We sell home therapy products and have them made under contract. Stroke patients want to exercise a limp right hand at home, guided by their healthy left one. We need an air-driven rehabilitation set: a powered right glove, a table-top air unit with its hose, and a light signalling glove for the left hand.

1. Volume: 20,000 sets a year.
2. Fit: one adult size. The thumb is 22 mm thick, three fingers 19 mm and the little finger 17 mm. From knuckle to tip the three fingers' bones measure about 38, 34 and 29 mm, the little finger's 32, 18 and 28 mm, and the thumb's 38 and 29 mm. Joints lie about 5 mm under the skin.
3. Movement: from straight to at least 60° at the finger knuckles, 70° at the middle joints and 45° at the end joints; 45° and 50° at the thumb's two joints.
4. Pace: at the fastest setting, a full closing or opening takes no more than 6 s.
5. Grip: the hand holds a 0.3 kg tumbler, about 75 mm across.
6. Choice: any digit works alone or with the others, chosen at the unit.
7. Mirroring: closing the healthy hand makes the powered one follow. No cable runs to that glove, and it must stay silent when lying palm down on a table.
8. Safety: air at the hand never exceeds 120 kPa. If power fails or is switched off, every finger is left free.
9. On the arm: no more than 200 g on the hand, not counting the hose. The wrist may be 1 m from the unit.
10. Air unit: within 170 × 170 × 80 mm without the hose. It runs 2 h on its battery and charges from a 5 V USB Type-C lead.
11. Dressing: a helper can put the glove on a half-closed hand.

---

## What a limp finger asks for

The hand is limp, so the glove moves bones and a light load. A finger of about 40 g, centred 50 mm from its knuckle, needs 0.04 × 9.81 × 0.05 = 0.02 N·m. Its share of the tumbler, 0.06 kg at 101 mm, adds 0.06 N·m. The harder limits are 200 g on the hand, and strokes both ways from a supply capped at 120 kPa.

## Air that pushes and pulls

| Choice | Taken | Alternative | Why it loses |
|---|---|---|---|
| Actuator | Bellows along each digit's back | Flat bladder in the glove's back | It collapses under vacuum and cannot pull the finger open |
| Opening | Vacuum | Return springs | Matching vacuum's 0.11 N·m would use up over half of the closing torque |
| Valves | In the unit, one bore per digit | On the hand, one hose | A bank of five weighs 62 g: about 150 + 62 = 212 g, over the limit |
| Bellows | Short lengths, bonded together | One piece per digit | The bellows twist to follow the hand, so a whole one has no flat parting plane |

## Sizing the bellows against its own spring

Neighbouring fingers stand at least 22 mm apart, so the crests are 16.5 mm in diameter, over 9.2 mm roots. The mean radius inside the wall is 5.98 mm, which gives 112 mm². At 100 kPa that is 11.2 N of push, and at −60 kPa 6.7 N of pull.

The axis stands 10.5 mm above the cloth. With 1 mm of cloth and 5 mm to the joint, the arm is 16.5 mm: 0.185 N·m closing and 0.11 N·m opening. The bellows is the motor and the arm is the only gearing. The wearer's own joints are the bearings.

The folds take a share of this. I estimate five folds at 0.5 N/mm, still to be tested. Blowing them bent, in roughly the tumbler pose, puts their rest position where grip matters and splits the spring between both strokes.

| Stroke | Fold travel | Spring | Left at the joint |
|---|---|---|---|
| Knuckle, 24° to 60° | 0.63 × 16.5 = 10.4 mm | 5.2 N | 6.0 N, 0.10 N·m |
| Middle joint, 35° to straight | 0.61 × 16.5 = 10.1 mm | 5.0 N | 1.7 N, 0.028 N·m |

Both exceed what the limp finger needs. Neither would force a stiff hand.

## Letting the back stretch without losing the thrust

The cloth's outside lies 6 mm above the joints. Over 60 + 70 + 45 = 175° it must lengthen by 3.05 × 6 = 18 mm. A base strip of fixed length would act as a taut tendon, so the bellows is held only by separate clips on stretch cloth.

The thrust still has to return to the hand. A woven tape, 3 × 0.4 mm, runs along both sides of each digit and round its tip, level with the joints, where bending hardly changes its length. At 120 kPa each side carries 112 × 0.12 / 2 = 6.7 N.

Clips grip the bellows' 10.4 mm necks through an 8.2 mm throat that opens sideways. The bellows' lift therefore bears on the closed top. At each root, a flanged fitting carries push and pull into a longer clip with eight stitch holes.

## One pump, seven valves, five bores

One diaphragm pump (6 L/min, +130/−65 kPa) supplies both pressure and vacuum. Two direction valves feed one rail, and five finger valves branch from it. Relief valves at 110 and −60 kPa sit on the rail's side of the direction valves. Unpowered finger valves vent to the room, so the rocker switch frees the hand by cutting their current.

Five digits with their lines hold about 130 mL. At half the pump's free flow, 50 mL/s, filling from room pressure to 100 kPa takes about 2.6 s.

The ribbon hose has five 3 mm bores, is 22.5 mm wide and runs about 1.2 m free. It is bonded in the wrist box and in the plug's grip, so a pull stays off the barbs. At 120 kPa the plug's five 6.6 mm ports push it out with 5 × 34.2 × 0.12 = 21 N, so its latches have square catches. O-rings squeezed 17% seal against vacuum too.

## A signal that a table cannot give

The healthy hand presses a switch in a palm pod with its own coin cell and radio. The guard ring stands 1.9 mm above the button, so a flat surface cannot reach it.

## Materials and processes at 20,000 sets

| Pieces | Material | Process and what it asks |
|---|---|---|
| Bellows, 19 lengths from five moulds | PVC, 95 Shore A | Blow moulded; each length bends in one plane, the parting plane |
| Clips, tip pieces | Acetal | Injection moulded; a slide forms the foot |
| Unit shells, wrist box, pod, fittings, socket | ABS | Injection moulded; drafted walls |
| Hose plug | PC | Injection moulded; springy latches |
| Digit backs, palms, gusset | Stretch cloth | Heat-set over pads, trimmed |
| Root sleeves, web, straps | Fabric | Die-cut |
| Pump sleeve; pod cap | NBR; silicone | Compression moulded |
| Battery strap, valve clamp | Galvanised steel, 1 mm | Stamped |
| Top panel | Acrylic | Laser-cut |

Pump, valves, battery, speaker, switches, tubes, tapes and screws are bought. The unit's hose, charging and rocker openings lie on the shells' seam, so each shell moulds half of every opening. The speaker grille needs a slide.

## Sew first, snap in last

1. Sew the clips on open cloth, then close each digit with its palm half, and join digits, body and straps.
2. Bond each digit's bellows in a curved nest and leak-test it. Snap it into the clips and bond it to its inlet fitting.
3. Bond the ribbon in the wrist box and grip, press the box on the cuff and push on the tubes.
4. Fit battery, pump, valves and power board in the unit's base. Connect the upper shell's control board and close the unit with four screws.

Most leads cross above the air lines, and those to the upper shell have loops that let it stand aside. For service the wrist box peels off the cuff with its hook pad, and two screws open the pod for its cell.

## Check against the brief

The model that follows still lacks three changes called for below, two against a snagged hose and one to the middle joints' folds; it cannot be released without them.

| Need | Verdict |
|---|---|
| 1 Volume | Processes suit it; not costed |
| 2 Fit | Met: bores of 22, 19 and 17 mm in stretch cloth; the joints' spacing and the room beyond the last joint are within 0.5 mm of the bones' lengths |
| 3 Movement | Not met at the three fingers' middle joints as drawn, the rest to be tested; the torque left depends on the estimated fold stiffness, and a straight middle joint leaves its five folds 17.5 − 10.1 = 7.4 mm, but their crests take 5 × 1.5 = 7.5 mm and touch just short of straight. Narrower crests or a longer run of folds must be drawn before the moulds are made |
| 4 Pace | To be tested; the pump's flow fades near −60 kPa |
| 5 Grip | To be tested. A fingertip 91 mm from its knuckle gives 2.0 N; four fingers pressing against the palm need friction of 2.9 / (2 × 8) = 0.18 |
| 6 Choice | One valve per digit and six touch keys provide for it; the control software is to be tested |
| 7 Mirroring | No cable: met by radio. Silent on a flat table: met, with the button 1.9 mm below its guard. Following the healthy hand is to be tested |
| 8 Safety | Venting met by the valves' rest state, but the folds' own spring still draws a knuckle closed to 60° back with 5.2 N × 16.5 mm = 0.09 N·m, more than a limp finger resists. Whether that counts as free is a question for the buyer; if not, the folds must be softer. Pressure to be tested: the pump can reach 130 kPa, and a relief set at a nominal 120 kPa would leave no room for its spread, so it is set at 110 ± 5 kPa. That leaves 120 − 115 = 5 kPa for its rise while it passes what the pump still gives there, about 6 × (130 − 115) / 130 = 0.7 L/min. At its lowest, 105 kPa, it stays above the 100 kPa used for closing |
| 9 On the arm | Reach met with 1.2 m of hose. Mass estimated at 150 g, to be weighed |
| 10 Air unit | Size met: about 155 × 151 × 70 mm. Run time met by reckoning: 44 Wh / (5 + 3.7 + 3.9 W for pump, valves and electronics) = 3.5 h. The wall has a slot for the power board's USB Type-C receptacle; charging is to be tested |
| 11 Dressing | To be tested: the body opens along the little finger's side, but the digits are closed tubes |

Of four weak spots only the signal keeps within the brief as it stands; the other three are open:

- **Bellows:** blow moulding may thin the crests, and 14 bonded laps can leak. Wall, grade and fatigue must be proved before the moulds are released.
- **Pressure margin:** I estimate that the folds stay in line up to 150 kPa, only a quarter above the 120 kPa limit. This has to be worked out for the thinnest wall and for warm PVC, then proved on samples; if it falls short, the clips must stand closer or the wall be thicker.
- **Hose:** the plug does not break away when the hose is snagged, which can wrench the arm or pull the unit off the table. The connection must be changed to let go under a pull too light to wrench the arm, yet stay shut at full air pressure; that pull is to be tested. At −60 kPa the ports alone hold the plug in with 5 × 34.2 × 0.06 = 10 N, more than the unit's weight, which I estimate at 8 N, so the unit must also be held to the table. A catch that yields just above the air's 21 N would need 21 + 10 = 31 N under vacuum, so smaller ports, or a joint elsewhere in the hose, have to be worked out first: a unit held without them would pass the whole snag to the arm.
- **Signal:** the healthy hand sends only fist or open, not each finger.

design.py (build123d, millimetres) builds the pieces and their assembly, and ends with product, the parts list, where each made piece names the folder of its shop programs. Its other words: bodies: what moves as one, the first standing still; joins: how the copies of a body hold; joints: a tree, each at 0 in the pose drawn; cables: drawn only; order: each copy with the way it comes from, and how far; show: about six seconds of the product at work; stands: false if it is held, hung or bolted down; slings: cloth or cord fast to two bodies; yearly: how many are made in a year; spec: the ratings, loads, sizes and flows of such a product; drives: what moves each axis; tools: tool points with their payload. Part 1 of 3:

FILE: design.py
"""Pneumatic hand rehabilitation glove: powered right glove, air unit, ribbon hose and mirror glove."""

import functools
import math
from bisect import bisect
from itertools import accumulate, pairwise
from types import SimpleNamespace

from build123d import *


LOW = (Align.CENTER, Align.CENTER, Align.MIN)
HIGH = (Align.CENTER, Align.CENTER, Align.MAX)

# ---------------------------------------------------------------- actuators
CREST_R, NECK_R = 8.25, 5.2
ROOT_R, BELLOWS_WALL = 4.6, 0.5  # in PVC of 95 Shore A, five folds have 0.5 N/mm and stay in line up to 150 kPa
NECK_WALL = 1  # necks and spigots are hardly blown out, and keep most of the parison's wall
CREST, ROOT_LAND = [(0.35, CREST_R), (0.75, CREST_R - 0.45)], 0.4  # half a crest as (x, radius): the radii of crests and roots are drawn as facets
CREST_INSIDE = [(0.32, CREST_R - 0.7)]
LAP_D, LAP_DEPTH, LAP_PLAY, LAP_LEAD = 9.2, 5.3, 0.1, 0.3  # the reamed socket in a length's last neck
LAP_DRILL_D, LAP_DRILL_DEPTH = 9, LAP_DEPTH + 0.5
SPIGOT_R, SPIGOT_L, SPIGOT_BORE = (LAP_D - LAP_PLAY) / 2, 5, 6  # sized by the mould, and solvent-bonded in the socket before it
DOT_R, DOT_SET, DOT_Z = 1, 1.2, 6.7  # a dot beside each lap marks the length's back, and is set to its mark on the bonding nest
BEAD_R = 6.4  # on the closed tip: it draws the tip piece back under vacuum
CLIP_W, CLIP_R = 6, 7.9
NECK_CATCH, BARREL_CATCH, JAW_LEAD = 1.1, 0.4, 0.8  # each jaw reaches so far round a neck, or round the rigid inlet fitting
POST_H = 10.5  # the bellows' axis above the cloth
FOOT_W, FOOT_T, SADDLE_R, FOOT_SET = 11, 1.6, 16, 0.2  # a clip's foot, which its stitches draw into the cloth
STITCH_D, STITCH_Y, STITCH_ROWS, STITCH_RIM = 1.2, 2.8, (6, 9), 1.3  # upright holes, 3 clear of the collar, for a tacking machine with a long needle
CAP_DEPTH = 4.6
TIP_WALL = 1.8
TONGUE_W, TONGUE_DROP = 14, 21
BARREL_R, FLANGE_R, FLANGE_T, FITTING_NOSE = 5.9, 6.9, 1.1, 9.5  # inlet fitting
CLOTH, SLEEVE_CLOTH = 1.5, 1
SEAM_GAP = 0.1
BONE = 5  # the wearer's joints lie this far under the skin; a knuckle lies some 3 deeper
ARM = POST_H + SLEEVE_CLOTH + BONE  # from the bellows' axis to the joints; the cloth between the clips stretches
TAPE_W, TAPE_T = 3, 0.4  # a woven stay tape runs round each digit level with its joints, and takes the bellows' thrust back to the hand
SIDE_SEAM = ARM + TAPE_W / 2 + SLEEVE_CLOTH  # a digit's side seams lie this far under the bellows' axis
SEAM_LIP, SEAM_FOLD = 1, 0.1  # what the overlocker's knife leaves of their allowance, and its radius
ROOT_SEAM = 8.5  # where a digit's back and palm meet its root sleeve, beyond the clip on that sleeve

# A digit's bellows is blown in one length to a bone, bent as worn, and the lengths are lapped and bonded under the clips
# Each length: its groups of folds, as (bend, pitch from clip to clip, folds). The first group lies over the joint, the second over the bone
LENGTHS = {
    "root": [(10, 22, 4)],
    "knuckle": [(20, 24, 5), (8, 24.5, 4)],
    "middle": [(27, 23.5, 5), (8, 20, 4)],
    "short": [(27, 23.5, 5)],
    "tip": [(22, 22.5, 5), (8, 20, 4)],
}
# Each size of digit: its sleeve's outside radius, how its root seam leans, and its lengths of bellows
SIZES = {
    "thumb": (12, 12, ("root", "knuckle", "tip")),
    "finger": (10.5, 0, ("root", "knuckle", "middle", "tip")),
    "little": (9.5, 0, ("root", "middle", "short", "tip")),
}
HAND = Location((-198, 361, 125), (93, -29, 24))  # the wrist: X to the knuckles, Y to the thumb, Z out of the back
# Each digit: its size; its knuckle on the hand, X along the first bone and Y the axis; how its first two lengths are rolled; how its clips on the hand are turned
DIGITS = {
    "thumb": ("thumb", Location((59.5, 40.5, -50), (-118, -39, 42.5)), (180, -18), (10, 5)),
    "index": ("finger", Location((107, 35.5, 12.5), (-21, 2.5, -5)), (-110, -35), (1, -1)),
    "middle": ("finger", Location((106, 10, 16.5), (-13.5, 12, -7.5)), (-145, -23), (3, 6)),
    "ring": ("finger", Location((105, -12.5, 18), (-10, 21, -8.5)), (10, -14), (17, 12)),
    "little": ("little", Location((105.5, -35, 13.5), (-6, 25.5, -11)), (60, -9), (28, 22)),
}
# The joints from the hand outward: name, the bone that it moves, and its whole range from straight
FINGER_JOINTS = [("knuckle", "root", 70), ("middle joint", "middle", 80), ("end joint", "tip", 50)]
THUMB_JOINTS = [("knuckle", "root", 50), ("end joint", "tip", 60)]
WORK_KPA, RELIEF_KPA, LIMIT_KPA, VACUUM_KPA = 100, 110, 120, 60  # the relief's spread of 5 and its rise in flow must stay under the limit
PISTON_AREA = math.pi * ((CREST_R + ROOT_R) / 2 - 0.9 * BELLOWS_WALL) ** 2
STROKE_SECONDS = 5

# ---------------------------------------------------------------- cloth panels: rows of (x, y0, y1, nine heights from y0 to y1)
CUFF_R = 19
CUFF_HALF = 27
CUFF = (7, 13, 17.5, 19, 19, 19, 17.5, 13, 7)
HAND_PLAN = [(-13, -27, 27), (2, -27, 27), (17, -28, 28.5), (32, -28.5, 34), (47, -28.5, 39.5), (62, -29.5, 44), (77, -37, 46), (92, -43, 46), (107, -45, 44.5)]
HAND_BACK = [CUFF, CUFF, CUFF, (7.5, 13.5, 17.5, 18.5, 18.5, 18, 16.5, 12.5, 7), (8, 13, 16.5, 18.5, 18, 15.5, 13, 10, 6), (10, 12.5, 16.5, 18.5, 19, 13.5, 10, 8, 4.5),
             (11.5, 14.5, 18, 21.5, 19.5, 16.5, 13, 9, 4.5), (13, 17, 19, 23, 21.5, 19.5, 17.5, 14, 6.5), (15.5, 18.5, 20, 23, 23, 22, 21.5, 19, 13.5)]
HAND_PALM = [CUFF, CUFF, CUFF, (7, 12.5, 17, 18.5, 18.5, 17.5, 14.5, 10, 5.5), (7.5, 14, 17, 17.5, 17, 15.5, 12.5, 8.5, 4.5), (8.5, 15.5, 17, 16.5, 15.5, 14, 11, 8.5, 5),
             (6.5, 11.5, 14, 14, 13.5, 13, 11.5, 9, 5.5), (5.5, 9, 11, 11.5, 11.5, 11, 11, 9, 6), (5.5, 8.5, 9, 8.5, 8.5, 8.5, 9, 9, 6.5)]
THUMB_OPENING, THUMB_MOUTH = 20, 48  # the depths between which the thumb's gusset is sewn in
THUMB_BALL = [(2, 54, 16.5, 35.5, 22.5, 29), (12, 57, 22, 30, 19, 32), (29, 62.5, 30, 19.5, 14.5, 20), (THUMB_MOUTH, 64, 36, 14.5, 12, 15)]  # depth, x, y, half axes, turn
GUSSET = Location((60, 26, 0), (0, 0, 160)) * Rot(0, 90, 0)  # on the hand: X leads out of the palm, and the gusset's two seams lie at z = 0
WEB_HALF, WEB_FOOT, WEB_SLOT = 43, -3.5, 12  # the web that closes the glove's front
WEB_ARCH = [(42.7, 5), (28, 19.7), (12, 20.6), (2, 21.4), (-9, 21.9), (-20, 20.3), (-31, 17.6), (-43.3, 5)]  # its seam under the knuckle panel
WEB_FLAP, WEB_BEND, WEB_BEND_R, WEB_TAPER = 7.7, 60, 2, 6  # its flap, which is sewn to the palm
PALM_END, PALM_EDGE = 98.5, -23  # the palm is sewn on along the thumb's side and the front: the glove opens along the other side
PANEL_SEAM = 88  # where the loop fabric meets the stretch knuckle panel
BAND_W, BAND_R = 25, CUFF_R + 0.4
BAND_FLAT, BAND_TAIL, BAND_CORNER = CUFF_HALF - CUFF_R, 7, 6
BAND_SHIFT = 0.5  # a wrist strap lies close at its sewn end, and on its hook tape at the other
BAND = HAND * Location((HAND_PLAN[0][0] + BAND_W, BAND_SHIFT, 0), (0, 180, 0))
PATCH_T = 1
# Straps that are wrapped round the hand: rows of (way round, from x, to x)
BAND_TAPE = [(way_round, -10, 10) for way_round in (5, 17, 29)]
SIDE_STRAP_R = 20.3
SIDE_STRAP = [(-21, 61, 78), (-18, 51, 77), (-15, 42, 75), (-12, 34, 73), (-9, 27, 70), (-6, 22, 67), (-3, 19, 64), (0, 17, 61), (3, 17, 58), (6, 17.5, 55), (9, 18.5, 52), (12, 20, 48), (15, 22.5, 43.5), (18, 27, 37)]
SIDE_STRAP_AT = HAND * Location((0, -9.3, 0), (90, 0, 0))
HOOK_PATCH = [(3.5, 24, 47), (6, 24.5, 45), (8.5, 25.5, 43), (11, 26.5, 41), (13.5, 27.5, 38)]
WEB_STRAP_R = 10
WEB_STRAP = [(-15, 66, 100), (-12.5, 63, 103), (-10, 62, 104), (-7.5, 63, 104), (-5, 64.5, 103), (-2.5, 67, 102), (0, 69, 100), (2.5, 70, 99), (5, 71, 98), (7.5, 73, 96), (10, 78, 91)]
WEB_STRAP_AT = HAND * Location((0, 36, -0.5), (-90, 0, 0))
PALM_STRAP_AT = HAND * Pos(-12, -7, -BAND_R - 2 * CLOTH - PATCH_T)
PALM_STRAP_W = 15
PALM_STRAP = (50, 11, 52)  # flat on the band, bend, flat to the fingers' roots
PALM_STRAP_BEND_R = 30
PALM_TAPE = (18, 10)

MIRROR = Location((47, 250, 28.05), (28, -5, 175.5))  # the healthy hand's wrist: X to the knuckles, Z out of the back
MIRROR_PLAN = [(0, -27, 27), (12, -27, 27), (24, -27, 27), (36, -28, 28), (48, -33, 32), (60, -38, 36), (72, -41, 39.5), (83, -42, 40.5), (94, -41.5, 41)]
MIRROR_BACK = [CUFF, CUFF, CUFF, (7, 13, 18, 21.5, 22, 20, 17.5, 13, 7), (9, 17, 23.5, 27, 26, 22, 17, 12, 7), (11, 19, 23, 25, 23.5, 19.5, 16, 12, 7),
               (12, 19.5, 21.5, 21, 19.5, 17.5, 15, 12, 7.5), (12, 20, 22, 20.5, 18, 16, 14, 12.5, 8.5), (8.5, 15, 16.5, 15.5, 14.5, 13.5, 13, 12.5, 8.5)]
MIRROR_PALM = [CUFF, CUFF, CUFF, (7, 13, 17, 18, 18, 18, 17, 13, 7), (7, 12, 14, 14, 13.5, 13.5, 13.5, 11.5, 7), (7, 11, 12, 11, 10, 10, 11, 10.5, 6.5),
               (7, 11, 12, 11, 10, 10, 10.5, 10.5, 6.5), (6.5, 9.5, 10, 9.5, 9, 9.5, 10.5, 10, 6), (6, 8.5, 9, 9, 9, 10, 10.5, 9.5, 5.5)]
MIRROR_THUMB = [(2, 54, -17, 26, 14, -20), (12, 58, -21, 21, 12.5, -14), (22, 62, -23.5, 16, 11.5, -8), (32, 65, -25, 12, 11, 0)]
MIRROR_THUMB_OPENING = 31
MIRROR_STRAP = (34, BAND_R, 11, 10.5)  # width, inside radius, straight ends, corners of its tab
MIRROR_STRAP_AT = MIRROR * Pos(0, BAND_SHIFT, 0.7)
EDGING_W, EDGING_T = 3, 0.8
CUFF_EDGING_Z = -5  # the cuff's binding runs in under the strap here
MIRROR_SEAM = [(36, 27.3), (48, 31.1), (60, 35), (72, 38.6), (83, 39.8), (94, 40.2), (102, 38.6), (111, 38.2), (120, 38.2)]  # the flatlock seam along the little finger's side
MIRROR_SEAM_Z, MIRROR_SEAM_W, MIRROR_SEAM_LEAN = 5, 4, 19
KNUCKLE_VENTS = [(83, -30, 21.5), (85, -10, 19), (83, 11, 16), (79, 32, 12.5)]
KEYHOLE_Z = 23
KEYHOLE = (52, -7.5, 11, 11)  # x, y, half axes
BINDING_W = 5
SLIT_W = 4  # from the keyhole to the cuff's edge, under the strap
FLAP_SEAM = 44  # the flaps beside the slit are sewn on here
STALL_L, STALL_R, STALL_CLOTH = 38, 9.75, 0.8  # thin stretch jersey
STALLS = [MIRROR * Location((x, y, z), (0, droop, 0)) for x, y, z, droop in ((88, -29.3, 5.5, 22), (84, -9.8, 5, 15), (83, 9.8, 2.5, 8), (82, 29.3, 1, 0))]  # index to little
STALL_HOLES = [(x, -15) for x in (16, 23, 30)]
STALL_HOLE_D = 1.6

# ---------------------------------------------------------------- hose, wrist box, plug
TUBE_D, LINE_D, TUBE_BORE = 5, 4.5, 3  # tubes in the unit, lines to the glove
BARB_D, BARB_RIDGE, BARB_BORE, BARB_L = 3.3, 3.7, 1.45, 6  # hose nipple for 3 mm tube
PIN_DRAFT = 0.08
HOSE_SECTIONS = 14  # to each stretch of a tube
WRIST_BOX = HAND * Location((8.5, -0.5, 26.3), (-6, 3, 16))
BOX_PLAN = (17.3, 28.8, 4.8, 5.1, 1.7, 1)  # corners in x and y, bevel legs, bow of the x and y sides
BOX_HALF = 6.5
BOX_WALL = 1.6
BOX_SCREW_Y = 22
HOOK_PAD = (22, 34, 1)  # holds the box on the loop fabric, and peels off to reach its screws
FAN_PITCH = 6.4
TUBE_GRIP, BOND_PLAY = 0.3, 0.1
BED_RIBS = (-13, -9.5)  # the ribbon is bonded on these
FINGER_TUBES = {"thumb": [(32, 23, 21), (34.5, 36, 11.5)], "index": [(43, 17, 22.5)], "middle": [(43, 6, 27)], "ring": [(41, -1.5, 25.5)], "little": [(42, -8.5, 24.5), (51, -18, 23)]}
RIBBON = [((-233.5, 350, 99.5), (-5, -4, 6)), ((-242, 360, 79), (-6, -7, 2)), ((-244, 368, 58), (-6, -8, 0)), ((-240.5, 374, 34), (-6, -8, 0)), ((-231, 379, 17), (-7, -7, -2)),
          ((-217, 380, 7.5), (-5, -8, -2)), ((-198, 380, 3.2), (-1, -9, 0)), ((-160, 380, 2.7), (0, -1, 0)), ((-100, 380, 2.7), (0, -1, 0)), ((-30, 380, 2.7), (0, -1, 0)),
          ((25, 395, 2.7), (5, -9, 0)), ((65, 440, 2.7), (9, -4, 0)), ((80, 500, 2.7), (9, -2, 0)), ((105, 560, 2.7), (8, -6, 0)), ((165, 585, 2.7), (0, -1, 0)), ((225, 560, 2.7), (-7, -7, 0)),
          ((245, 500, 2.7), (-1, 0, 0)), ((225, 430, 2.7), (-9, 4, 0)), ((180, 360, 2.7), (-8, 6, 0)), ((135, 300, 2.7), (-8, 6, 0)), ((90, 245, 2.7), (-7, 7, 0)),
          ((45, 200, 5), (-8, 6, 0)), ((12, 165, 15), (-9, 4, 0))]
LEVER_PRESSED = 9  # degrees: a guide pin holds the lever 0.5 past its switching point and 0.5 short of its stop
LEVER_SPARE = 3  # the lever runs on so far past the pin
PORT_PITCH = 8  # plug and socket
PORT_D, PORT_L = 6.6, 8
ORING_BORE, ORING_CORD = 4, 1.5  # squeezed 17%, and fitted with silicone grease
GROOVE_D, GROOVE_W, GROOVE_AT = 4.1, 2, 5
PLUG_BORE, PLUG_BARB_BORE = 2, 1.25
GUIDE_X, GUIDE_T, GUIDE_W, GUIDE_L, GUIDE_PLAY = 23.5, 2.4, 5, 18, 0.3  # two rigid pins lead the plug in, and one works the plug switch
LATCH_X, LATCH_T, LATCH_L, LATCH_BARB = 29, 1.8, 14.5, 0.8
LATCH_ROOT, LATCH_SWING, LEAD_IN = 12, 1.3, 0.8  # the arms spring from behind their pads: a squeeze of about 10 N frees the plug
LATCH_W = (4, 5.4)  # unlike widths key the plug
PAD_X, PAD_L = 34.8, 8
SOCKET_NOSE = (68, 11)
SOCKET_FLANGE = (76, 16, 2)
SOCKET_L = 11
SOCKET_PROUD = 1
PLUG_PLATE = (63, 9, 2.5)
PLUG_BACK = LATCH_ROOT + PLUG_PLATE[2]
GRIP_WALL = 1.6
GRIP_L, GRIP_THROAT = 52, 10  # the ribbon is solvent-bonded in the throat
GRIP_RIBS = (11, 15, 19)

# ---------------------------------------------------------------- air unit
UNIT_PLAN = (73, 72, 14.5, 20, 2, 3)
UNIT_HALF = 75
UNIT_H = 70
SEAM = 20.5
FOOT_D, FOOT_H = 12, 2
WALL = 2.2
FLOOR = FOOT_H + WALL
BEVEL = 4
DRAFT = math.tan(math.radians(1))
LIP_H, LIP_PLAY = 1.5, 0.15
PANEL_T, PANEL_RIM = 1.5, 3.2
DECK = UNIT_H - PANEL_T - WALL
GRILLE_ROWS = (13, 13, 13, 13, 13, 13, 11, 9, 7)
GRILLE_PITCH, GRILLE_D, GRILLE_Z = 2.65, 1.5, 23.5
USB_SLOT = (11.6, 4.2)  # for a USB Type-C receptacle
LABEL, LABEL_Z, LABEL_DEPTH = (51, 9), 28, 0.3  # the field above it
FEET = [(x, y) for x in (-29, 29) for y in (-60, 60)]
WELLS = [(side * x, y) for side in (-1, 1) for x, y in ((42, -61), (53, 62))]
WELL_TOP = 55
POST_TOP = 13
PILOT_D, BOSS_R, CLEAR_D = 2.3, 3, 3.2  # for ST2.9 thread-forming screws
RIB = 1.4
SHEET = 1

PUMP_X, PUMP_REAR = 42, -52
MOTOR_D, MOTOR_L, HEAD_W, HEAD_L = 27, 32, 28, 26
PUMP_PORTS = (PUMP_X - 7.5, PUMP_X + 7.5)  # pressure, vacuum
MOUNT_L, MOUNT_T, MOUNT_EAR = 24, 2.5, 21
MOUNT_TOP = POST_TOP + MOUNT_T - 0.4  # the posts pass through the rubber ears: the washers seat on them and squeeze the ears 16%
WASHER_D, WASHER_T = 9, 0.8
PAD_T, PAD_GAP = 2, 1.4  # foam under battery strap and valve clamp, squeezed 30%
MOUNT_Y = PUMP_REAR + MOUNT_L / 2 + 2
VALVE_Y = 25
VALVE_W, VALVE_H, VALVE_HEAD, VALVE_L = 13, 15, 7, 20
CLAMP_Y, CLAMP_EAR = VALVE_Y + VALVE_HEAD + VALVE_L / 2, 19
CLAMP_W, CLAMP_END = 11, CLAMP_EAR + 5
BANK_X, BANK_Y, BANK_PITCH = -13, 20.5, 12
BANK_DEPTH, BANK_H, BANK_INLET, BANK_COIL_L = 13, 12, 33.5, 18
BANK_EARS = [(-32, 10.5), (32, 10.5)]
EAR_T = 2
BATTERY_X, BATTERY_Y, BATTERY_W, BATTERY_L = -3.5, -28, 37, 68
STRAP_Y, STRAP_W, STRAP_EAR, STRAP_BEND_R = -9.5, 22, 25, 1
LINE_Z = 46.5  # height of the air lines over pump and battery
RELIEF_Y, RELIEF_D = 2, 9
CROSS = (6, -22)
CROSS_HUB = 3
ROCKER_Y, ROCKER_LEAN = 17, -1.4
SPEAKER_Y, SPEAKER_Z = -71.2, 29
PCB = 1.6
POWER_AT, POWER_SIZE = (-48, -18, SEAM - 3.2), (45, 60)
POWER_HOLES = [(-17, -25), (17, -25), (17, 25), (-17, 5)]
USB_TAB = (2.9, 14)
SENSOR_AT = (0, -4)
POWER_SOCKETS = {"battery": (17.5, 14.5), "switch": (17.5, 4), "pump": (18, -15), "direction": (7, 26.8), "bank": (-6, 26.8), "plug": (-17, 26.8), "link": (-18, -11)}
SOCKET_H = 6
CONTROL_AT, CONTROL_SIZE = (0, 16, DECK - 8.5 - PCB), (110, 72)
CONTROL_HOLES = [(-50, -31), (0, -31), (50, -31), (-50, 31), (0, 31), (50, 31)]
CONTROL_SOCKETS = {"link": (-34, -36), "speaker": (-14, -36)}  # their mouths, at the edge
DISPLAY_AT, DISPLAY_SIZE = (0, -12), (50.3, 19, 8)
KEYS = [((i - 2.5) * 17, 20) for i in range(6)]
KEY_SPRING_D, KEY_SPRING_WIRE = 9, 0.4
KEY_SPRING_L = UNIT_H - PANEL_T - CONTROL_AT[2] - PCB

POD = MIRROR * Location((74, 0, -10), (180, 0, 0))
POD_R, POD_H, POD_WALL, POD_LEDGE, POD_PCB = 14, 6.4, 1.2, 4.6, 1
POD_KEY = 2
COIN_D, COIN_H, COIN_CLIP_T = 12.5, 2, 0.25  # CR1220
POD_SWITCH_H = 1.9  # a 4 N switch
POD_CAP_T, POD_SHOULDER, POD_SQUEEZE, POD_DOME = 0.9, 2.6, 0.4, 3.7  # heights above the board
GUARD_H, GUARD_R = 11.2, 10.5  # the bezel stands 1.9 above the dome, so that only a fingertip can press it
POD_EAR_X, POD_EAR_R, POD_EAR_T = 16.6, 2.5, 1.6  # two screws shut the cell in
POD_SCREWS = [(-POD_EAR_X, 0), (POD_EAR_X, 0)]
SMALL_PILOT_D, SMALL_CLEAR_D = 1.7, 2.4  # for ST2.2 thread-forming screws

GLASS = Location((-77, 353.5, 140), (4.5, 5.5, 0))
GLASS_H, GLASS_R, GLASS_WALL, GLASS_FOOT = 115, (35.5, 39.5), 2.2, 8

# ---------------------------------------------------------------- bought units
SPEAKER_D = 36  # outside diameter
SPEAKER_H = 5.5  # depth over all
SPEAKER_RIM = 2.4  # width of the gasket on the rim
SPEAKER_RIM_H = 0.7  # gasket thickness
SPEAKER_TRAY = 3  # basket depth, rim to floor
SPEAKER_FLOOR = 29  # diameter of the basket's floor
SPEAKER_CUP = 16  # magnet cup diameter
SPEAKER_VENT = 3  # vents in the floor
ROCKER_SWITCH_L = 21  # rim length, in front of the panel
ROCKER_SWITCH_W = 15  # rim width
ROCKER_SWITCH_RIM = 2  # rim thickness
ROCKER_SWITCH_CUT_L = 19.2  # cut-out length
ROCKER_SWITCH_CUT_W = 13  # cut-out width
ROCKER_SWITCH_PANEL_MIN = 0.8  # thinnest panel
ROCKER_SWITCH_PANEL_MAX = 2.5  # thickest panel
ROCKER_SWITCH_DEPTH = 12.5  # body depth behind the panel's front, without the tabs
ROCKER_SWITCH_TILT = 10  # tilt of the rocker to either side
ROCKER_SWITCH_TAB_W = 2.8  # width of the solder lugs
ROCKER_SWITCH_TAB_L = 4.5  # length of the lugs
ROCKER_SWITCH_TABS = [[0, 0], [7, 0]]  # tabs' places, x and y
SWITCH_L, SWITCH_H, SWITCH_T = 12.8, 6.5, 5.8  # microswitch case
SWITCH_BELOW, SWITCH_PITCH, SWITCH_HOLE = 1.5, 6.5, 2  # mounting holes: above the foot, apart, diameter
SWITCH_HINGE = (-5.4, 5.3)  # the lever's hinge, from the middle between the holes
SWITCH_REACH, SWITCH_LIFT, SWITCH_WIDE, SWITCH_SWING = 24, 12.5, 3.2, 10.5  # lever: length, slope at rest, width, travel in degrees
SWITCH_PX, SWITCH_PD = -1.5, 1.6  # plunger: place, diameter
SWITCH_TX, SWITCH_TERMINAL = (-5.08, 0, 5.08), (0.5, 3.5, 1.2)  # terminals: places, size


# ================================================================ shared shapes
def turned(profile):
    """A solid of revolution about Z from (radius, height) corners."""
    return Solid.revolve(Face(Wire.make_polygon([(r, 0, z) for r, z in profile])), 360, Axis.Z)


def barb(length=BARB_L):
    """A hose nipple standing on z = 0."""
    return turned([(0, 0), (BARB_D / 2, 0), (BARB_D / 2, length - 3.2), (BARB_RIDGE / 2, length - 2.8), (BARB_D / 2, length), (0, length)])


def boss(height, radius=BOSS_R):
    """A drafted post standing on z = 0."""
    return Solid.make_cone(radius + height * DRAFT * 0.75, radius, height)


def pilot(depth):
    """A drafted hole for a thread-forming screw, open at z = 0."""
    return Solid.make_cone(PILOT_D / 2 - depth * DRAFT * 0.6, PILOT_D / 2, depth, Plane.XY.offset(-depth))


def rib(length, height, thick=RIB):
    """A drafted rib along X, standing on z = 0."""
    grow = 1.2 * height * DRAFT
    return Solid.make_loft([Wire.make_rect(length + grow, thick + grow), Wire.make_rect(length, thick, Plane.XY.offset(height))], ruled=True)


def gusset(depth, height, top=3):
    """A drafted stay on z = 0: its upright edge faces +X at x = 0."""
    grow = 1.2 * height * DRAFT
    foot = Wire.make_rect(depth + grow / 2, RIB + grow).moved(Pos(grow / 4 - depth / 2, 0, 0))
    return Solid.make_loft([foot, Wire.make_rect(top, RIB).moved(Pos(-top / 2, 0, height))], ruled=True)


def oval(length, width, z):
    """A slot-shaped outline along X at height z."""
    a, r = (length - width) / 2, width / 2
    return Wire([Edge.make_line((-a, -r, z), (a, -r, z)), Edge.make_three_point_arc((a, -r, z), (a + r, 0, z), (a, r, z)),
                 Edge.make_line((a, r, z), (-a, r, z)), Edge.make_three_point_arc((-a, r, z), (-a - r, 0, z), (-a, -r, z))])


def ovals(rows):
    """A solid through slot-shaped outlines (length, width, z)."""
    return Solid.make_loft([oval(*row) for row in rows], ruled=True)


def octagon(plan, inset, z, corner):
    """Four bowed sides and four bevels, drawn in by inset."""
    a, b, leg_x, leg_y, bow_x, bow_y = plan
    a, b, leg_x, leg_y = a - inset, b - inset, leg_x - 0.5 * inset, leg_y - 0.6 * inset
    edges = []
    for s in (1, -1):
        edges += [Edge.make_three_point_arc((s * a, s * (leg_y - b), 0), (s * (a + bow_x), 0, 0), (s * a, s * (b - leg_y), 0)),
                  Edge.make_line((s * a, s * (b - leg_y), 0), (s * (a - leg_x), s * b, 0)),
                  Edge.make_three_point_arc((s * (a - leg_x), s * b, 0), (0, s * (b + bow_y), 0), (s * (leg_x - a), s * b, 0)),
                  Edge.make_line((s * (leg_x - a), s * b, 0), (-s * a, s * (b - leg_y), 0))]
    face = Face(Wire(edges))
    return face.fillet_2d(max(corner - inset, 0.8), face.vertices()).outer_wire().moved(Pos(0, 0, z))


def octagons(plan, rows, corner=4):
    """A solid through octagons (z, inset)."""
    return Solid.make_loft([octagon(plan, inset, z, corner) for z, inset in rows], ruled=True)


def rim(wall, point):
    """The open end of a tube's wall round a point."""
    return Wire([min(wall.edges(), key=lambda edge: (edge.center(CenterOf.MASS) - point).length)])


def hose(start, leave, points, arrive, end, diameter=TUBE_D, seat=BARB_L):
    """A tube that is straight over the nipple at each end and curves through the points between."""
    start, end, leave, arrive = Vector(start), Vector(end), Vector(leave).normalized(), Vector(arrive).normalized()
    curve = Edge.make_spline([start + leave * seat, *map(Vector, points), end - arrive * seat], [leave, arrive], scale=False)
    steps = max(round(curve.length / 7), 6)
    path = Edge.make_spline([start, start + leave * seat / 2, *(curve.position_at(k / steps) for k in range(steps + 1)), end - arrive * seat / 2, end], [leave, arrive], scale=False)
    count, across, sections = HOSE_SECTIONS * math.ceil(path.length / 40), Plane(start, z_dir=leave).x_dir, []
    for k in range(count + 1):  # the sections follow the path without twisting
        ahead = path.tangent_at(k / count)
        across = (across - ahead * across.dot(ahead)).normalized()
        sections.append(Plane(path.position_at(k / count), across, ahead))
    outside, bore = (Compound([Shell.make_loft([Wire.make_circle(d / 2, section) for section in sections[k : k + HOSE_SECTIONS + 1]]) for k in range(0, count, HOSE_SECTIONS)]) for d in (diameter, TUBE_BORE))
    mouths = [Face(rim(outside, point), [rim(bore, point)]) for point in (start, end)]
    with BuildPart() as tube:
        add(Solid(Shell([*outside.faces(), *bore.faces(), *mouths])))
    return tube.part


def at(place, x=0, y=0, z=0):
    """A point given in a place's own coordinates."""
    return (place * Pos(x, y, z)).position


def way(place, x=0, y=0, z=0):
    """A direction given in a place's own coordinates."""
    return at(place, x, y, z) - place.position


# ================================================================ actuators
def along(folds, part, beyond=0):
    """A place on a group's centre line: part 0 to 1 through its folds, and so far straight on. The group's middle is the origin."""
    bend, pitch, _ = folds
    radius = (pitch - CLIP_W) / math.radians(bend)
    return Pos(0, 0, -radius) * Rot(0, bend * (part - 0.5), 0) * Pos(beyond, 0, radius)


def chain(kind, first=Location()):
    """The places of a length's clips, and of the groups between them."""
    clips, middles = [first], []
    for folds in LENGTHS[kind]:
        middles.append(clips[-1] * along(folds, 0, -CLIP_W / 2).inverse())
        clips.append(middles[-1] * along(folds, 1, CLIP_W / 2))
    return clips, middles


def own_chain(kind):
    """A length about its own origin, which is the clip at the end that it is blown through."""
    return chain(kind, Location() if kind == "tip" else chain(kind)[0][-1].inverse())


def bellows_skin(kind, wall=0.0, more=0):
    """A length of bellows less a wall: spigot, folds and necks, and a socket or the closed tip. Its open end runs on by more."""
    clips, middles = own_chain(kind)
    crest, neck = (CREST_INSIDE, NECK_WALL) if wall else (CREST, 0)

    def root(radius, land, thick):
        return [(land + 0.2 * wall, radius - thick), (land + wall, radius - 0.2 * wall)] if wall else [(land, radius)]

    def both_ways(place, half):
        return [(place * Pos(side * x, 0, 0), radius) for side in (-1, 1) for x, radius in half[::side]]

    start = [(0 if kind == "tip" else wall, SPIGOT_R - neck)] if wall else [(0, SPIGOT_R - LAP_LEAD), (3 * LAP_LEAD, SPIGOT_R)]
    if kind == "tip" and more:
        start.insert(0, (-more, start[0][1]))
    rings = [(spigot_end(kind) * Pos(x, 0, 0), radius) for x, radius in start]
    for k, (folds, middle) in enumerate(zip(LENGTHS[kind], middles)):
        count = folds[2]
        rings += [(middle * along(folds, 0, x), radius) for x, radius in root(NECK_R if k else SPIGOT_R, 0.05, neck)]
        for fold in range(count):
            rings += both_ways(middle * along(folds, fold / count), root(ROOT_R, ROOT_LAND / 2, wall)) if fold else []
            rings += both_ways(middle * along(folds, (fold + 0.5) / count), crest)
        rings += [(middle * along(folds, 1, -x), radius) for x, radius in root(NECK_R, 0.05, neck)[::-1]]
    bead = [(CLIP_W / 2 + 0.1 + wall, NECK_R - neck), (CLIP_W / 2 + 0.2 + wall, BEAD_R - wall), (CAP_DEPTH - wall, BEAD_R - wall)]
    rings += [(clips[-1] * Pos(x, 0, 0), radius) for x, radius in (bead if kind == "tip" else [(CLIP_W / 2 + more, NECK_R - neck)])]
    return Solid.make_loft([Wire.make_circle(radius, Plane.YZ).moved(place) for place, radius in rings], ruled=True)


def spigot_end(kind):
    """The end of a length's spigot, X into the bellows."""
    return own_chain(kind)[0][0] * Pos(CLIP_W / 2 - SPIGOT_L, 0, 0)


def lap_dots(kind):
    """The dots on the folds next to a length's spigot and socket."""
    clips = own_chain(kind)[0]
    ends = [(clips[0], 1)] if kind == "tip" else [(clips[0], 1), (clips[-1], -1)]
    return [Solid.make_sphere(DOT_R).moved(clip * Location((side * (CLIP_W / 2 + DOT_SET), 0, DOT_Z), (0, 0, 90))) for clip, side in ends]


@functools.cache
def bellows(kind):
    with BuildPart() as length:
        add(bellows_skin(kind))
        add(lap_dots(kind))
        add(bellows_skin(kind, BELLOWS_WALL, 1), mode=Mode.SUBTRACT)
        if kind != "tip":
            with Locations(spigot_end(kind)):  # the spigot is blown shut and then opened
                Cylinder(SPIGOT_BORE / 2, 4 * BELLOWS_WALL, rotation=(0, 90, 0), mode=Mode.SUBTRACT)
            with Locations(Plane.YZ.offset(CLIP_W / 2)):
                Hole(LAP_DRILL_D / 2, LAP_DRILL_DEPTH)
                CounterSinkHole(LAP_D / 2, LAP_D / 2 + LAP_LEAD, LAP_DEPTH, 90)
    return length.part


def make_root_bellows():
    return bellows("root")


def make_knuckle_bellows():
    return bellows("knuckle")


def make_middle_bellows():
    return bellows("middle")


def make_short_bellows():
    return bellows("short")


def make_tip_bellows():
    return bellows("tip")


def collar_outline():
    """The arch round the neck and the post under it, in Y and Z."""
    foot, bevel = (FOOT_W / 2 - 0.4, 0.5 - POST_H), CLIP_R * 0.45
    side = [foot, (CLIP_R, -bevel), (CLIP_R, bevel), (bevel, CLIP_R)]
    with BuildSketch() as outline:
        Polygon(*side, *[(-y, z) for y, z in side[::-1]], align=None)
        fillet(outline.vertices().filter_by(lambda v: v.Y > -CLIP_R), 4)
    return outline.sketch


def collar_opening(seat, catch):
    """The seat, and the throat toward the thumb with its lead-in; the bellows' lift bears on the closed top."""
    half, mouth = seat - catch, seat + JAW_LEAD
    with BuildSketch() as opening:
        Circle(seat)
        Polygon((0, -half), (3.5, -half), (CLIP_R + 1, -mouth), (CLIP_R + 1, mouth), (3.5, half), (0, half), align=None)
    return opening.sketch


def stitches(behind, ahead):
    """The thread holes of a foot with so many rows behind and ahead of its collar."""
    return [(x, side * STITCH_Y) for x in [*(-x for x in STITCH_ROWS[:behind]), *STITCH_ROWS[:ahead]] for side in (1, -1)]


def post_pocket(grow=0.0, ahead=0.0):
    """Cores the post out from below; a longer post is cored further ahead."""
    return rib(FOOT_W - 4 + 2 * grow, POST_H - CLIP_R + 1.5 + grow, CLIP_W - 3.4 + ahead + 2 * grow).moved(Location((ahead / 2, 0, -POST_H - 1), (0, 0, 90)))


def saddle(rows, holes):
    """A foot that sits astride the finger; rows are (x, how far it has tapered)."""
    with BuildPart() as foot:
        add(Solid.make_loft([Wire.make_rect(FOOT_W - taper, 2 * FOOT_T - taper, Plane.YZ).moved(Pos(x, 0, -POST_H - taper / 2)) for x, taper in rows], ruled=True))
        with Locations((0, 0, -POST_H - FOOT_SET - SADDLE_R)):
            Cylinder(SADDLE_R, 4 * STITCH_ROWS[-1], rotation=(0, 90, 0), mode=Mode.SUBTRACT)
        with Locations(*[(x, y, -POST_H) for x, y in holes]):
            Cylinder(STITCH_D / 2, 3 * FOOT_T, mode=Mode.SUBTRACT)
    return foot.part


def sewn_clip(seat, catch, rows):
    reach = STITCH_ROWS[rows - 1] + STITCH_RIM
    with BuildPart() as clip:
        extrude(Plane.YZ * collar_outline(), CLIP_W / 2, both=True)
        chamfer([e for f in clip.faces().filter_by(Axis.X) for e in f.edges() if e.center().Z > 0.6 - POST_H], 0.4)
        extrude(Plane.YZ * collar_opening(seat, catch), CLIP_W, both=True, mode=Mode.SUBTRACT)
        add(saddle([(-reach, 0.4), (0, 0), (reach, 0.4)], stitches(rows, rows)))
        add(post_pocket(), mode=Mode.SUBTRACT)
    return clip.part


def make_clip():
    """Its throat flattens a neck by 2.2: about 10 N snap it in or pull it out, against a side thrust of under 3 N."""
    return sewn_clip(NECK_R, NECK_CATCH, 1)


def make_root_clip():
    """The first clip holds the inlet fitting between its flanges; its long foot takes the bellows' thrust in eight holes."""
    return sewn_clip(BARREL_R, BARREL_CATCH, 2)


def bead_slot():
    """The slot in the tip piece that takes the bellows' bead from the side."""
    radius, depth = BEAD_R + 0.1, 2 * TONGUE_DROP
    flare = depth * DRAFT * 0.6
    with BuildPart() as slot:
        with BuildSketch(Plane.YZ):
            Circle(radius)
            Polygon((0, -radius), (depth, -radius - flare), (depth, radius + flare), (0, radius), align=None)
        extrude(amount=CAP_DEPTH + TIP_WALL)
        for x, side in ((CLIP_W / 2, 1), (CAP_DEPTH + 0.05, -1)):
            split(bisect_by=Plane((x, -radius, 0), z_dir=(side, DRAFT * 0.6, 0)), keep=Keep.TOP)
    return slot.part


def make_tip_piece():
    """The last clip: closed in front, with a heel on the finger's back and a tongue that is stitched to its end through the stay tape."""
    with BuildPart() as tip:
        extrude(Plane.YZ.offset(CAP_DEPTH) * collar_outline(), CAP_DEPTH + CLIP_W / 2, dir=(-1, 0, 0), taper=0.8)
        extrude(Plane.YZ.offset(CAP_DEPTH) * collar_opening(NECK_R, NECK_CATCH), CAP_DEPTH + CLIP_W, dir=(-1, 0, 0), taper=-0.6, mode=Mode.SUBTRACT)
        add(saddle([(-STITCH_ROWS[1] - STITCH_RIM, 0.4), (CAP_DEPTH, 0)], stitches(2, 0)))
        with BuildSketch(Plane.YZ.offset(CAP_DEPTH)) as front:
            with Locations((0, -TONGUE_DROP)):
                Rectangle(TONGUE_W, TONGUE_DROP, align=(Align.CENTER, Align.MIN))
            fillet(front.vertices().group_by(Axis.Y)[0], 6)
            add(collar_outline())
        extrude(amount=TIP_WALL, taper=25)
        add([bead_slot(), post_pocket(ahead=TIP_WALL)], mode=Mode.SUBTRACT)
        with Locations(*[(CAP_DEPTH, side * STITCH_Y, 4 - TONGUE_DROP) for side in (1, -1)]):
            Cylinder(STITCH_D / 2, 2 * TIP_WALL, rotation=(0, 90, 0), mode=Mode.SUBTRACT)
    return tip.part


def make_inlet_fitting():
    """A spool: the bellows' spigot is bonded in its mouth, and its flanges bear on the root clip under pressure and vacuum."""
    bore, head = LAP_D / 2, FLANGE_T + CLIP_W + 0.2
    with BuildPart() as fitting:
        add(turned([(0, 0), (FLANGE_R, 0), (FLANGE_R, FLANGE_T), (BARREL_R, FLANGE_T), (BARREL_R, head), (FLANGE_R, head), (FLANGE_R, head + FLANGE_T - 0.3), (FLANGE_R - 0.3, head + FLANGE_T),
                    (LINE_D / 2 + 0.4, FITTING_NOSE), (0, FITTING_NOSE)]))
        with Locations((0, 0, FITTING_NOSE)):
            add(barb())
        add(turned([(0, 0), (bore + 0.35, 0), (bore + 0.03, 0.4), (bore - 0.03, SPIGOT_L + 1.5), (BARB_BORE / 2, FITTING_NOSE - 1.2), (BARB_BORE / 2, FITTING_NOSE + BARB_L), (0, FITTING_NOSE + BARB_L)]), mode=Mode.SUBTRACT)
    return fitting.part


def pitch_of(place):
    """How far a place's X points downward, in degrees."""
    return -math.degrees(math.atan2(way(place, 1).Z, way(place, 1).X))


@functools.cache
def skeleton(size):
    """A digit about its knuckle: the clips of each length that moves, and the joints, each with X along the bone beyond it."""
    lengths, hinges, start, bone = [], [], Location(), Pos(0, 0, -ARM)
    for kind in SIZES[size][2][1:]:
        clips, middles = chain(kind, start)
        cloth = at(clips[-1], z=-POST_H)  # the feet of both clips on a bone stand on its cloth
        beyond = Location(cloth, (middles[-1] if len(middles) > 1 else clips[-1]).orientation) * Pos(0, 0, POST_H - ARM)
        step = bone.inverse() * beyond
        hinges.append(beyond * Pos(-step.position.Z / way(step, 1).Z, 0, 0))
        lengths.append(clips)
        start, bone = clips[-1], beyond
    knuckle = hinges[0].inverse()
    return [[knuckle * clip for clip in clips] for clips in lengths], [knuckle * hinge for hinge in hinges]


@functools.cache
def actuator(digit):
    """The places of a digit's clips and of its lengths of bellows. The first two lengths are rolled in their seats to follow the hand."""
    size, knuckle, rolls, turns = DIGITS[digit]
    kinds, moving = SIZES[size][2], [[HAND * knuckle * clip for clip in clips] for clips in skeleton(size)[0]]
    clips = [moving[0][-1], *(clip for own in moving[1:] for clip in own[1:])]
    lengths = [own[0] if kind == "tip" else own[-1] for kind, own in zip(kinds[2:], moving[1:])]
    for kind, roll in zip(kinds[1::-1], rolls[::-1]):
        lengths.insert(0, clips[0] * Rot(roll, 0, 0))
        clips[:0] = [lengths[0] * clip * Rot(-roll, 0, 0) for clip in own_chain(kind)[0][:-1]]
    return [clip * Rot(turn, 0, 0) for clip, turn in zip(clips, turns)] + clips[len(turns) :], lengths


# ================================================================ cloth
def plane_of(place):
    """The plane square to a place's X."""
    return Plane(place.position, way(place, y=1), way(place, 1))


def root_seam(size):
    """The origin of a digit's back and palm, from the clip on its root sleeve."""
    return Location((ROOT_SEAM, 0, -POST_H), (0, SIZES[size][1], 0))


@functools.cache
def finger_clips(size):
    """A digit's clips from its root sleeve to its tip, about its root seam."""
    clips = [clip for length in skeleton(size)[0] for clip in length[1:]]
    return [(clips[0] * root_seam(size)).inverse() * clip for clip in clips]


def finger_place(digit):
    """A digit's root seam on the glove."""
    size, knuckle = DIGITS[digit][:2]
    return HAND * knuckle * skeleton(size)[0][0][1] * root_seam(size)


def mouth(digit):
    """Where a digit is sewn to the glove's body, about its root seam; X leads out of the glove."""
    edge = Location((0, 0, -THUMB_MOUTH), (0, 90, 0)) if digit == "thumb" else Pos(HAND_PLAN[-1][0], 0, 0)
    return finger_place(digit).inverse() * HAND * edge


def cap_seam(size):
    """Where a digit's back and palm meet its cap: parallel or square to the root seam, as they are trimmed"""
    radius, tip = SIZES[size][0], finger_clips(size)[-1]
    mitre = 90 * round(pitch_of(tip) / 90) - pitch_of(tip)
    return tip * Location((-radius * abs(math.tan(math.radians(mitre))) - SLEEVE_CLOTH, 0, -POST_H - radius), (0, mitre, 0))

def finger_line(size, drop, before=CLIP_W, after=0):
    """A line so far under the bellows' axis: straight at each clip and bent between them. It runs on before the first clip and after the last."""
    clips = finger_clips(size)
    with BuildLine() as line:
        ends = [at(clip, side * CLIP_W / 2, 0, -drop) for clip in clips for side in (-1, 1)]
        ends[0], ends[-1] = at(clips[0], -before, 0, -drop), at(clips[-1], after, 0, -drop)
        for k, clip in enumerate(clips):
            Line(ends[2 * k : 2 * k + 2])
            if k + 1 < len(clips):
                TangentArc(ends[2 * k + 1 : 2 * k + 3], tangent=way(clip, 1))
    return line.wire()


def finger_run(size, section, before=CLIP_W, after=0):
    """A section about the bellows' axis, swept along a digit."""
    return Part() + [Solid.sweep(plane_of(finger_clips(size)[0] * Pos(-before, 0, 0)) * face, finger_line(size, 0, before, after)) for face in section.faces()]


def finger_section(size, side, wall=0.0, lip=SEAM_LIP):
    """The section of a digit's back (side 1) or palm (-1), less a wall, on a bar as wide as its lips."""
    radius, fold = SIZES[size][0], side * (SLEEVE_CLOTH - wall) - SIDE_SEAM
    with BuildSketch() as section:
        with Locations(Location((0, -POST_H - radius), -90 * side)):
            Circle(radius - wall)
        split(bisect_by=Plane.ZX.offset(fold), keep=Keep.TOP if side > 0 else Keep.BOTTOM)
        with Locations((0, fold - side * SLEEVE_CLOTH)):
            Rectangle(2 * (radius + lip), 2 * SLEEVE_CLOTH)
        fillet(section.vertices().filter_by_position(Axis.X, -radius, radius), SEAM_FOLD + wall)
    return section.sketch


@functools.cache
def finger_half(size, side):
    """A digit's back or palm: one piece of stretch cloth over its joints, with a lip for each side seam."""
    run = finger_run(size, finger_section(size, side) - finger_section(size, side, SLEEVE_CLOTH))
    with BuildPart() as half:
        add(run)
        split(bisect_by=Plane.YZ, keep=Keep.TOP)
        split(bisect_by=plane_of(cap_seam(size)), keep=Keep.BOTTOM)
    return half.part


def make_thumb_back():
    return finger_half("thumb", 1)


def make_thumb_palm():
    return finger_half("thumb", -1)


def make_finger_back():
    return finger_half("finger", 1)


def make_finger_palm():
    return finger_half("finger", -1)


def make_little_back():
    return finger_half("little", 1)


def make_little_palm():
    return finger_half("little", -1)


def cloth_tube(radius, thick, length, both=False):
    """A blank rolled round X and closed along its side by a flat zigzag seam."""
    with BuildPart() as tube:
        with BuildSketch(Plane.YZ):
            Circle(radius)
            Circle(radius - thick, mode=Mode.SUBTRACT)
            Rectangle(radius + 1, SEAM_GAP, align=(Align.MAX, Align.CENTER), mode=Mode.SUBTRACT)
        extrude(amount=length, both=both)
    return tube.part


def sleeve_axis(size):
    """A root sleeve about the root seam, rolled so that its own seam lies under the stay tape."""
    radius = SIZES[size][0]
    return finger_clips(size)[0] * Location((0, 0, -POST_H - radius), (-math.degrees(math.asin((POST_H + radius - ARM) / radius)), 0, 0))


def sleeve_ends(digit, turn):
    """Where a root sleeve begins and ends along its axis, so many degrees round from its Y."""
    size = DIGITS[digit][0]
    thread = sleeve_axis(size) * Rot(turn, 0, 0) * Pos(0, SIZES[size][0] - SLEEVE_CLOTH / 2, 0)
    return [(end.position - thread.position).dot(way(end, 1)) / way(thread, 1).dot(way(end, 1)) for end in (mouth(digit), Location())]


def root_sleeve(digit):
    """Joins a digit to the glove's body at that digit's own slant, and is sewn all round at both ends"""
    radius = SIZES[DIGITS[digit][0]][0]

    def across(turn):  # the die cuts square through the cloth
        x0, x1 = sleeve_ends(digit, turn)
        return Wire.make_polygon([(x0, radius - 2), (x1, radius - 2), (x1, radius + 2), (x0, radius + 2)]).rotate(Axis.X, turn)

    with BuildPart() as cloth:
        add([Solid.make_loft([across(side * turn) for turn in range(0, 181, 15)]) for side in (1, -1)])
        add(cloth_tube(radius, SLEEVE_CLOTH, 2 * STALL_L, both=True), mode=Mode.INTERSECT)
    return cloth.part


def make_thumb_root_sleeve():
    return root_sleeve("thumb")


def make_index_root_sleeve():
    return root_sleeve("index")


def make_middle_root_sleeve():
    return root_sleeve("middle")


def make_ring_root_sleeve():
    return root_sleeve("ring")


def make_little_root_sleeve():
    return root_sleeve("little")


def make_finger_stall():
    with BuildPart() as stall:
        add(cloth_tube(STALL_R, STALL_CLOTH, STALL_L))
        with Locations(*[Location((x, 0, 0), (turn, 0, 0)) for x, turn in STALL_HOLES]):
            Cylinder(STALL_HOLE_D / 2, STALL_R + 1, align=LOW, mode=Mode.SUBTRACT)
    return stall.part


def finger_end(size, wall, length):
    """A digit's rounded end about its last clip, from so far behind that clip, less a wall."""
    radius, depth = SIZES[size][0], CAP_DEPTH - TAPE_T - wall
    with BuildPart() as dome:
        with Locations(Location((depth, 0, -POST_H - radius), (0, 90, 0))):
            Cylinder(radius - wall, length + depth, align=HIGH)
        fillet(dome.edges().group_by(Axis.X)[-1], depth - 0.3)
    return dome.part


def fingertip(size, wall):
    """The dome that closes a digit, on its seam at z = 0, less a wall."""
    with BuildPart() as dome:
        with Locations((cap_seam(size) * Rot(0, 90, 0)).inverse() * finger_clips(size)[-1]):
            add(finger_end(size, wall, 2 * SIZES[size][0]))
        split(bisect_by=Plane.XY, keep=Keep.TOP)
    return dome.part


def fingertip_cap(size):
    with BuildPart() as cap:
        add(fingertip(size, 0))
        add(fingertip(size, SLEEVE_CLOTH), mode=Mode.SUBTRACT)
    return cap.part


def make_thumb_cap():
    return fingertip_cap("thumb")


def make_fingertip_cap():
    return fingertip_cap("finger")


def make_little_cap():
    return fingertip_cap("little")


def stay_tape(digit):
    """One length of tape from the glove's body along a digit, round its cap and back; both ends are caught in the seam to the body."""
    size = DIGITS[digit][0]
    radius = SIZES[size][0]
    with BuildPart() as bight:
        add(finger_end(size, -TAPE_T, 0))
        add(finger_end(size, 0, 0), mode=Mode.SUBTRACT)
        with Locations((0, 0, -ARM)):
            Box(4 * radius, 4 * radius, TAPE_W, mode=Mode.INTERSECT)
    sides = finger_run(size, Sketch() + [Plane.YZ.to_local_coords(face) for face in bight.faces().group_by(Axis.X)[0]], before=4 * ROOT_SEAM)
    with BuildPart() as tape:
        add(sides)
        split(bisect_by=plane_of(mouth(digit)), keep=Keep.TOP)
        with Locations(finger_clips(size)[-1]):
            add(bight.part)
    return tape.part


def make_thumb_stay():
    return stay_tape("thumb")


def make_index_stay():
    return stay_tape("index")


def make_middle_stay():
    return stay_tape("middle")


def make_ring_stay():
    return stay_tape("ring")


def make_little_stay():
    return stay_tape("little")


def refined(points):
    """The points with a further one on a fair curve between each two."""
    run = [points[0] * 2 - points[1], *points, points[-1] * 2 - points[-2]]
    return [p for a, b, c, e in zip(run, run[1:], run[2:], run[3:]) for p in (b, ((b + c) * 9 - a - e) / 16)] + [points[-1]]


def pad(plan, heights, side, wall=0.0):
    """Half a hand, lofted along X on the plane z = 0, less a wall; side 1 is the back and -1 the palm."""
    turns = [math.pi * k / 10 for k in range(11)]
    grid = [[Vector(x, (y0 + y1) / 2 - (y1 - y0) / 2 * math.cos(t), h) for t, h in zip(turns, (0, *row, 0))] for (x, y0, y1), row in zip(plan, heights)]
    grid = list(zip(*(refined(refined(line)) for line in zip(*grid))))
    sections = []
    for i, row in enumerate(grid):
        points = []
        for k, point in enumerate(row):
            across = row[k + 1] - row[k - 1] if 0 < k < 10 else Vector(0, 0, 1 if k == 0 else -1)
            normal = (grid[min(i + 1, len(grid) - 1)][k] - grid[max(i - 1, 0)][k]).cross(across).normalized()
            moved = point - Vector(0, normal.Y, normal.Z) * (wall / (1 - normal.X**2))
            points.append(Vector(moved.X, moved.Y, side * moved.Z))
        arch = Edge.make_spline(points, [Vector(0, 0, points[1].Z), Vector(0, 0, -points[-2].Z)], parameters=list(range(11)), scale=False)
        sections.append(Wire([arch, Edge.make_line(points[-1], points[0])]))
    return Solid.make_loft(sections)


def thumb_ball(rows, wall=0.0):
    """The thumb's root, which rises out of the palm, less a wall."""
    return Solid.make_loft([Wire([Edge.make_ellipse(a - 1.15 * wall, b - wall, start_angle=half, end_angle=half + 180) for half in (0, 180)]).moved(Location((x + 0.15 * wall, y, -depth), (0, 0, turn)))
                            for depth, x, y, a, b, turn in rows])


@functools.cache
def back_panel():
    with BuildPart() as panel:
        add(pad(HAND_PLAN, HAND_BACK, 1))
        add(pad(HAND_PLAN, HAND_BACK, 1, CLOTH), mode=Mode.SUBTRACT)
    return panel.part


def make_glove_back():
    with BuildPart() as panel:
        add(back_panel())
        split(bisect_by=Plane.YZ.offset(PANEL_SEAM), keep=Keep.BOTTOM)
    return panel.part


def make_knuckle_panel():
    with BuildPart() as panel:
        add(back_panel())
        split(bisect_by=Plane.YZ.offset(PANEL_SEAM), keep=Keep.TOP)
    return panel.part


def palm_panel(plan, heights, ball, opening):
    with BuildPart() as panel:
        add(pad(plan, heights, -1))
        add(thumb_ball(ball))
        add(thumb_ball(ball, CLOTH), mode=Mode.SUBTRACT)
        add(pad(plan, heights, -1, CLOTH), mode=Mode.SUBTRACT)
        split(bisect_by=Plane.XY.offset(-opening), keep=Keep.TOP)
    return panel.part


def make_glove_palm():
    with BuildPart() as panel:
        add(palm_panel(HAND_PLAN, HAND_PALM, THUMB_BALL, THUMB_OPENING))
        split(bisect_by=Plane.YZ.offset(PALM_END), keep=Keep.BOTTOM)
        split(bisect_by=Plane.ZX.offset(PALM_EDGE), keep=Keep.TOP)
    return panel.part


def thumb_gusset(side):
    """Half of the short cone from the palm to the thumb; side 1 carries the clips."""
    with BuildPart() as half:
        with Locations(GUSSET.inverse()):
            add(thumb_ball(THUMB_BALL))
            add(thumb_ball(THUMB_BALL, CLOTH), mode=Mode.SUBTRACT)
        split(bisect_by=Plane.YZ.offset(THUMB_OPENING), keep=Keep.TOP)
        split(bisect_by=Plane.XY, keep=Keep.TOP if side > 0 else Keep.BOTTOM)
    return half.part


def make_outer_thumb_gusset():
    return thumb_gusset(1)


def make_inner_thumb_gusset():
    return thumb_gusset(-1)


def web_comb():
    """The upright part of the finger web, as the hand's y and z: a tooth between each two root sleeves."""
    with BuildSketch() as comb:
        Polygon((-WEB_HALF, WEB_FOOT), (WEB_HALF, WEB_FOOT), *WEB_ARCH, align=None)
        for digit, (size, *_) in list(DIGITS.items())[1:]:
            sleeve, bore = HAND.inverse() * finger_place(digit) * sleeve_axis(size), SIZES[size][0] - SLEEVE_CLOTH
            lean = way(sleeve, 1)
            centre = at(sleeve, (HAND_PLAN[-1][0] - sleeve.position.X) / lean.X)
            with Locations((centre.Y, centre.Z)):
                Ellipse(bore / lean.X, bore, rotation=math.degrees(math.atan2(lean.Z, lean.Y)), mode=Mode.SUBTRACT)
                Rectangle(WEB_SLOT, 2 * bore, align=(Align.CENTER, Align.MIN), mode=Mode.SUBTRACT)
    return comb.sketch


def make_finger_web():
    """Ties the underside of each finger to the palm."""
    hinge = Axis((0, WEB_FOOT, -WEB_BEND_R), (1, 0, 0))
    knee = Pos(hinge.position) * Rot(WEB_BEND, 0, 0) * Pos(0, 0, WEB_BEND_R)
    with BuildPart() as web:
        extrude(web_comb(), SLEEVE_CLOTH)
        revolve(web.faces().sort_by(Axis.Y)[0], hinge, WEB_BEND)
        with BuildSketch(knee):
            Polygon((WEB_HALF, 0), (-WEB_HALF, 0), (WEB_TAPER - WEB_HALF, -WEB_FLAP), (WEB_HALF - WEB_TAPER, -WEB_FLAP), align=None)
        extrude(amount=SLEEVE_CLOTH)
    return web.part


def make_mirror_palm():
    return palm_panel(MIRROR_PLAN, MIRROR_PALM, MIRROR_THUMB, MIRROR_THUMB_OPENING)


@functools.cache
def mirror_panel():
    with BuildPart() as panel:
        add(pad(MIRROR_PLAN, MIRROR_BACK, 1))
        add(pad(MIRROR_PLAN, MIRROR_BACK, 1, CLOTH), mode=Mode.SUBTRACT)
        split(bisect_by=Plane.XY.offset(KEYHOLE_Z), keep=Keep.BOTTOM)
    return panel.part


def make_mirror_back():
    with BuildPart() as panel:
        add(mirror_panel())
        split(bisect_by=Plane.YZ.offset(FLAP_SEAM), keep=Keep.TOP)
        with Locations(*KNUCKLE_VENTS):
            Hole(STALL_HOLE_D / 2, 2 * CLOTH)
    return panel.part


def make_side_seam():
    """The ridge of thread along the mirror glove's side; its stitches are drawn as one cord"""
    with BuildPart() as seam:
        for x, y in MIRROR_SEAM:
            with BuildSketch(Plane.YZ.offset(x)), Locations((y + EDGING_T / 4, MIRROR_SEAM_Z)):
                Ellipse(MIRROR_SEAM_W / 2, EDGING_T / 2, rotation=90 + MIRROR_SEAM_LEAN)
        loft()
    return seam.part


def make_cuff_edging():
    with BuildPart() as edging:
        add(pad(MIRROR_PLAN, MIRROR_PALM, -1, -EDGING_T))
        add(pad(MIRROR_PLAN, MIRROR_PALM, -1), mode=Mode.SUBTRACT)
        split(bisect_by=Plane.YZ.offset(EDGING_W), keep=Keep.BOTTOM)
        split(bisect_by=Plane.XY.offset(CUFF_EDGING_Z), keep=Keep.BOTTOM)
    return edging.part


def cuff_flap(side):
    """The back of the mirror glove's cuff on one side of the slit."""
    with BuildPart() as flap:
        add(mirror_panel())
        split(bisect_by=Plane.YZ.offset(FLAP_SEAM), keep=Keep.BOTTOM)
        split(bisect_by=Plane.ZX.offset(KEYHOLE[1] + side * SLIT_W / 2), keep=Keep.TOP if side > 0 else Keep.BOTTOM)
    return flap.part


def make_inner_cuff_flap():
    return cuff_flap(-1)


def make_outer_cuff_flap():
    return cuff_flap(1)


def make_keyhole_binding():
    a, b = KEYHOLE[2:]
    with BuildPart() as binding:
        with BuildSketch():
            Ellipse(a + BINDING_W, b + BINDING_W)
            Ellipse(a, b, mode=Mode.SUBTRACT)
            Rectangle(2 * a, SLIT_W, align=(Align.MAX, Align.CENTER), mode=Mode.SUBTRACT)
        extrude(amount=CLOTH)
    return binding.part


def on_wrap(way_round, radius, thick=CLOTH):
    """The place on the inside of cloth that is wrapped over X, so far round from its crown at +Z."""
    return Rot(-math.degrees(way_round / (radius + thick / 2)), 0, 0) * Pos(0, 0, radius)


def smooth_rows(rows, steps=40):
    """Close rows on a fair curve through the given ones."""
    curve = Edge.make_spline([Vector(row) for row in rows])
    return [tuple(curve.position_at(k / steps)) for k in range(steps + 1)]


def wrapped(rows, radius, thick=CLOTH):
    """Cloth wrapped over X; rows are (way round, from x, to x)."""
    with BuildPart() as cloth:
        add(Solid.make_loft([Wire.make_polygon([(x0, 0, 0), (x1, 0, 0), (x1, 0, thick), (x0, 0, thick)]).moved(on_wrap(s, radius, thick)) for s, x0, x1 in smooth_rows(rows)]))
    return cloth.part


def wrist_strap(width, inside, tail, corner, thick=CLOTH):
    """Square at its sewn end and round at its hook end."""
    with BuildPart() as band:
        with BuildSketch(Plane.YZ):
            for radius, mode in ((inside + thick, Mode.ADD), (inside, Mode.SUBTRACT)):
                with BuildSketch(mode=mode):
                    SlotOverall(2 * (BAND_FLAT + radius), 2 * radius)
                    Rectangle(2 * (BAND_FLAT + radius), radius, align=(Align.CENTER, Align.MAX))
            split(bisect_by=Plane.XZ.offset(tail), keep=Keep.BOTTOM)
        extrude(amount=width)
        fillet(band.edges().filter_by(Axis.Y).group_by(Axis.Z)[0].sort_by(Axis.Y)[-2:], corner)
    return band.part
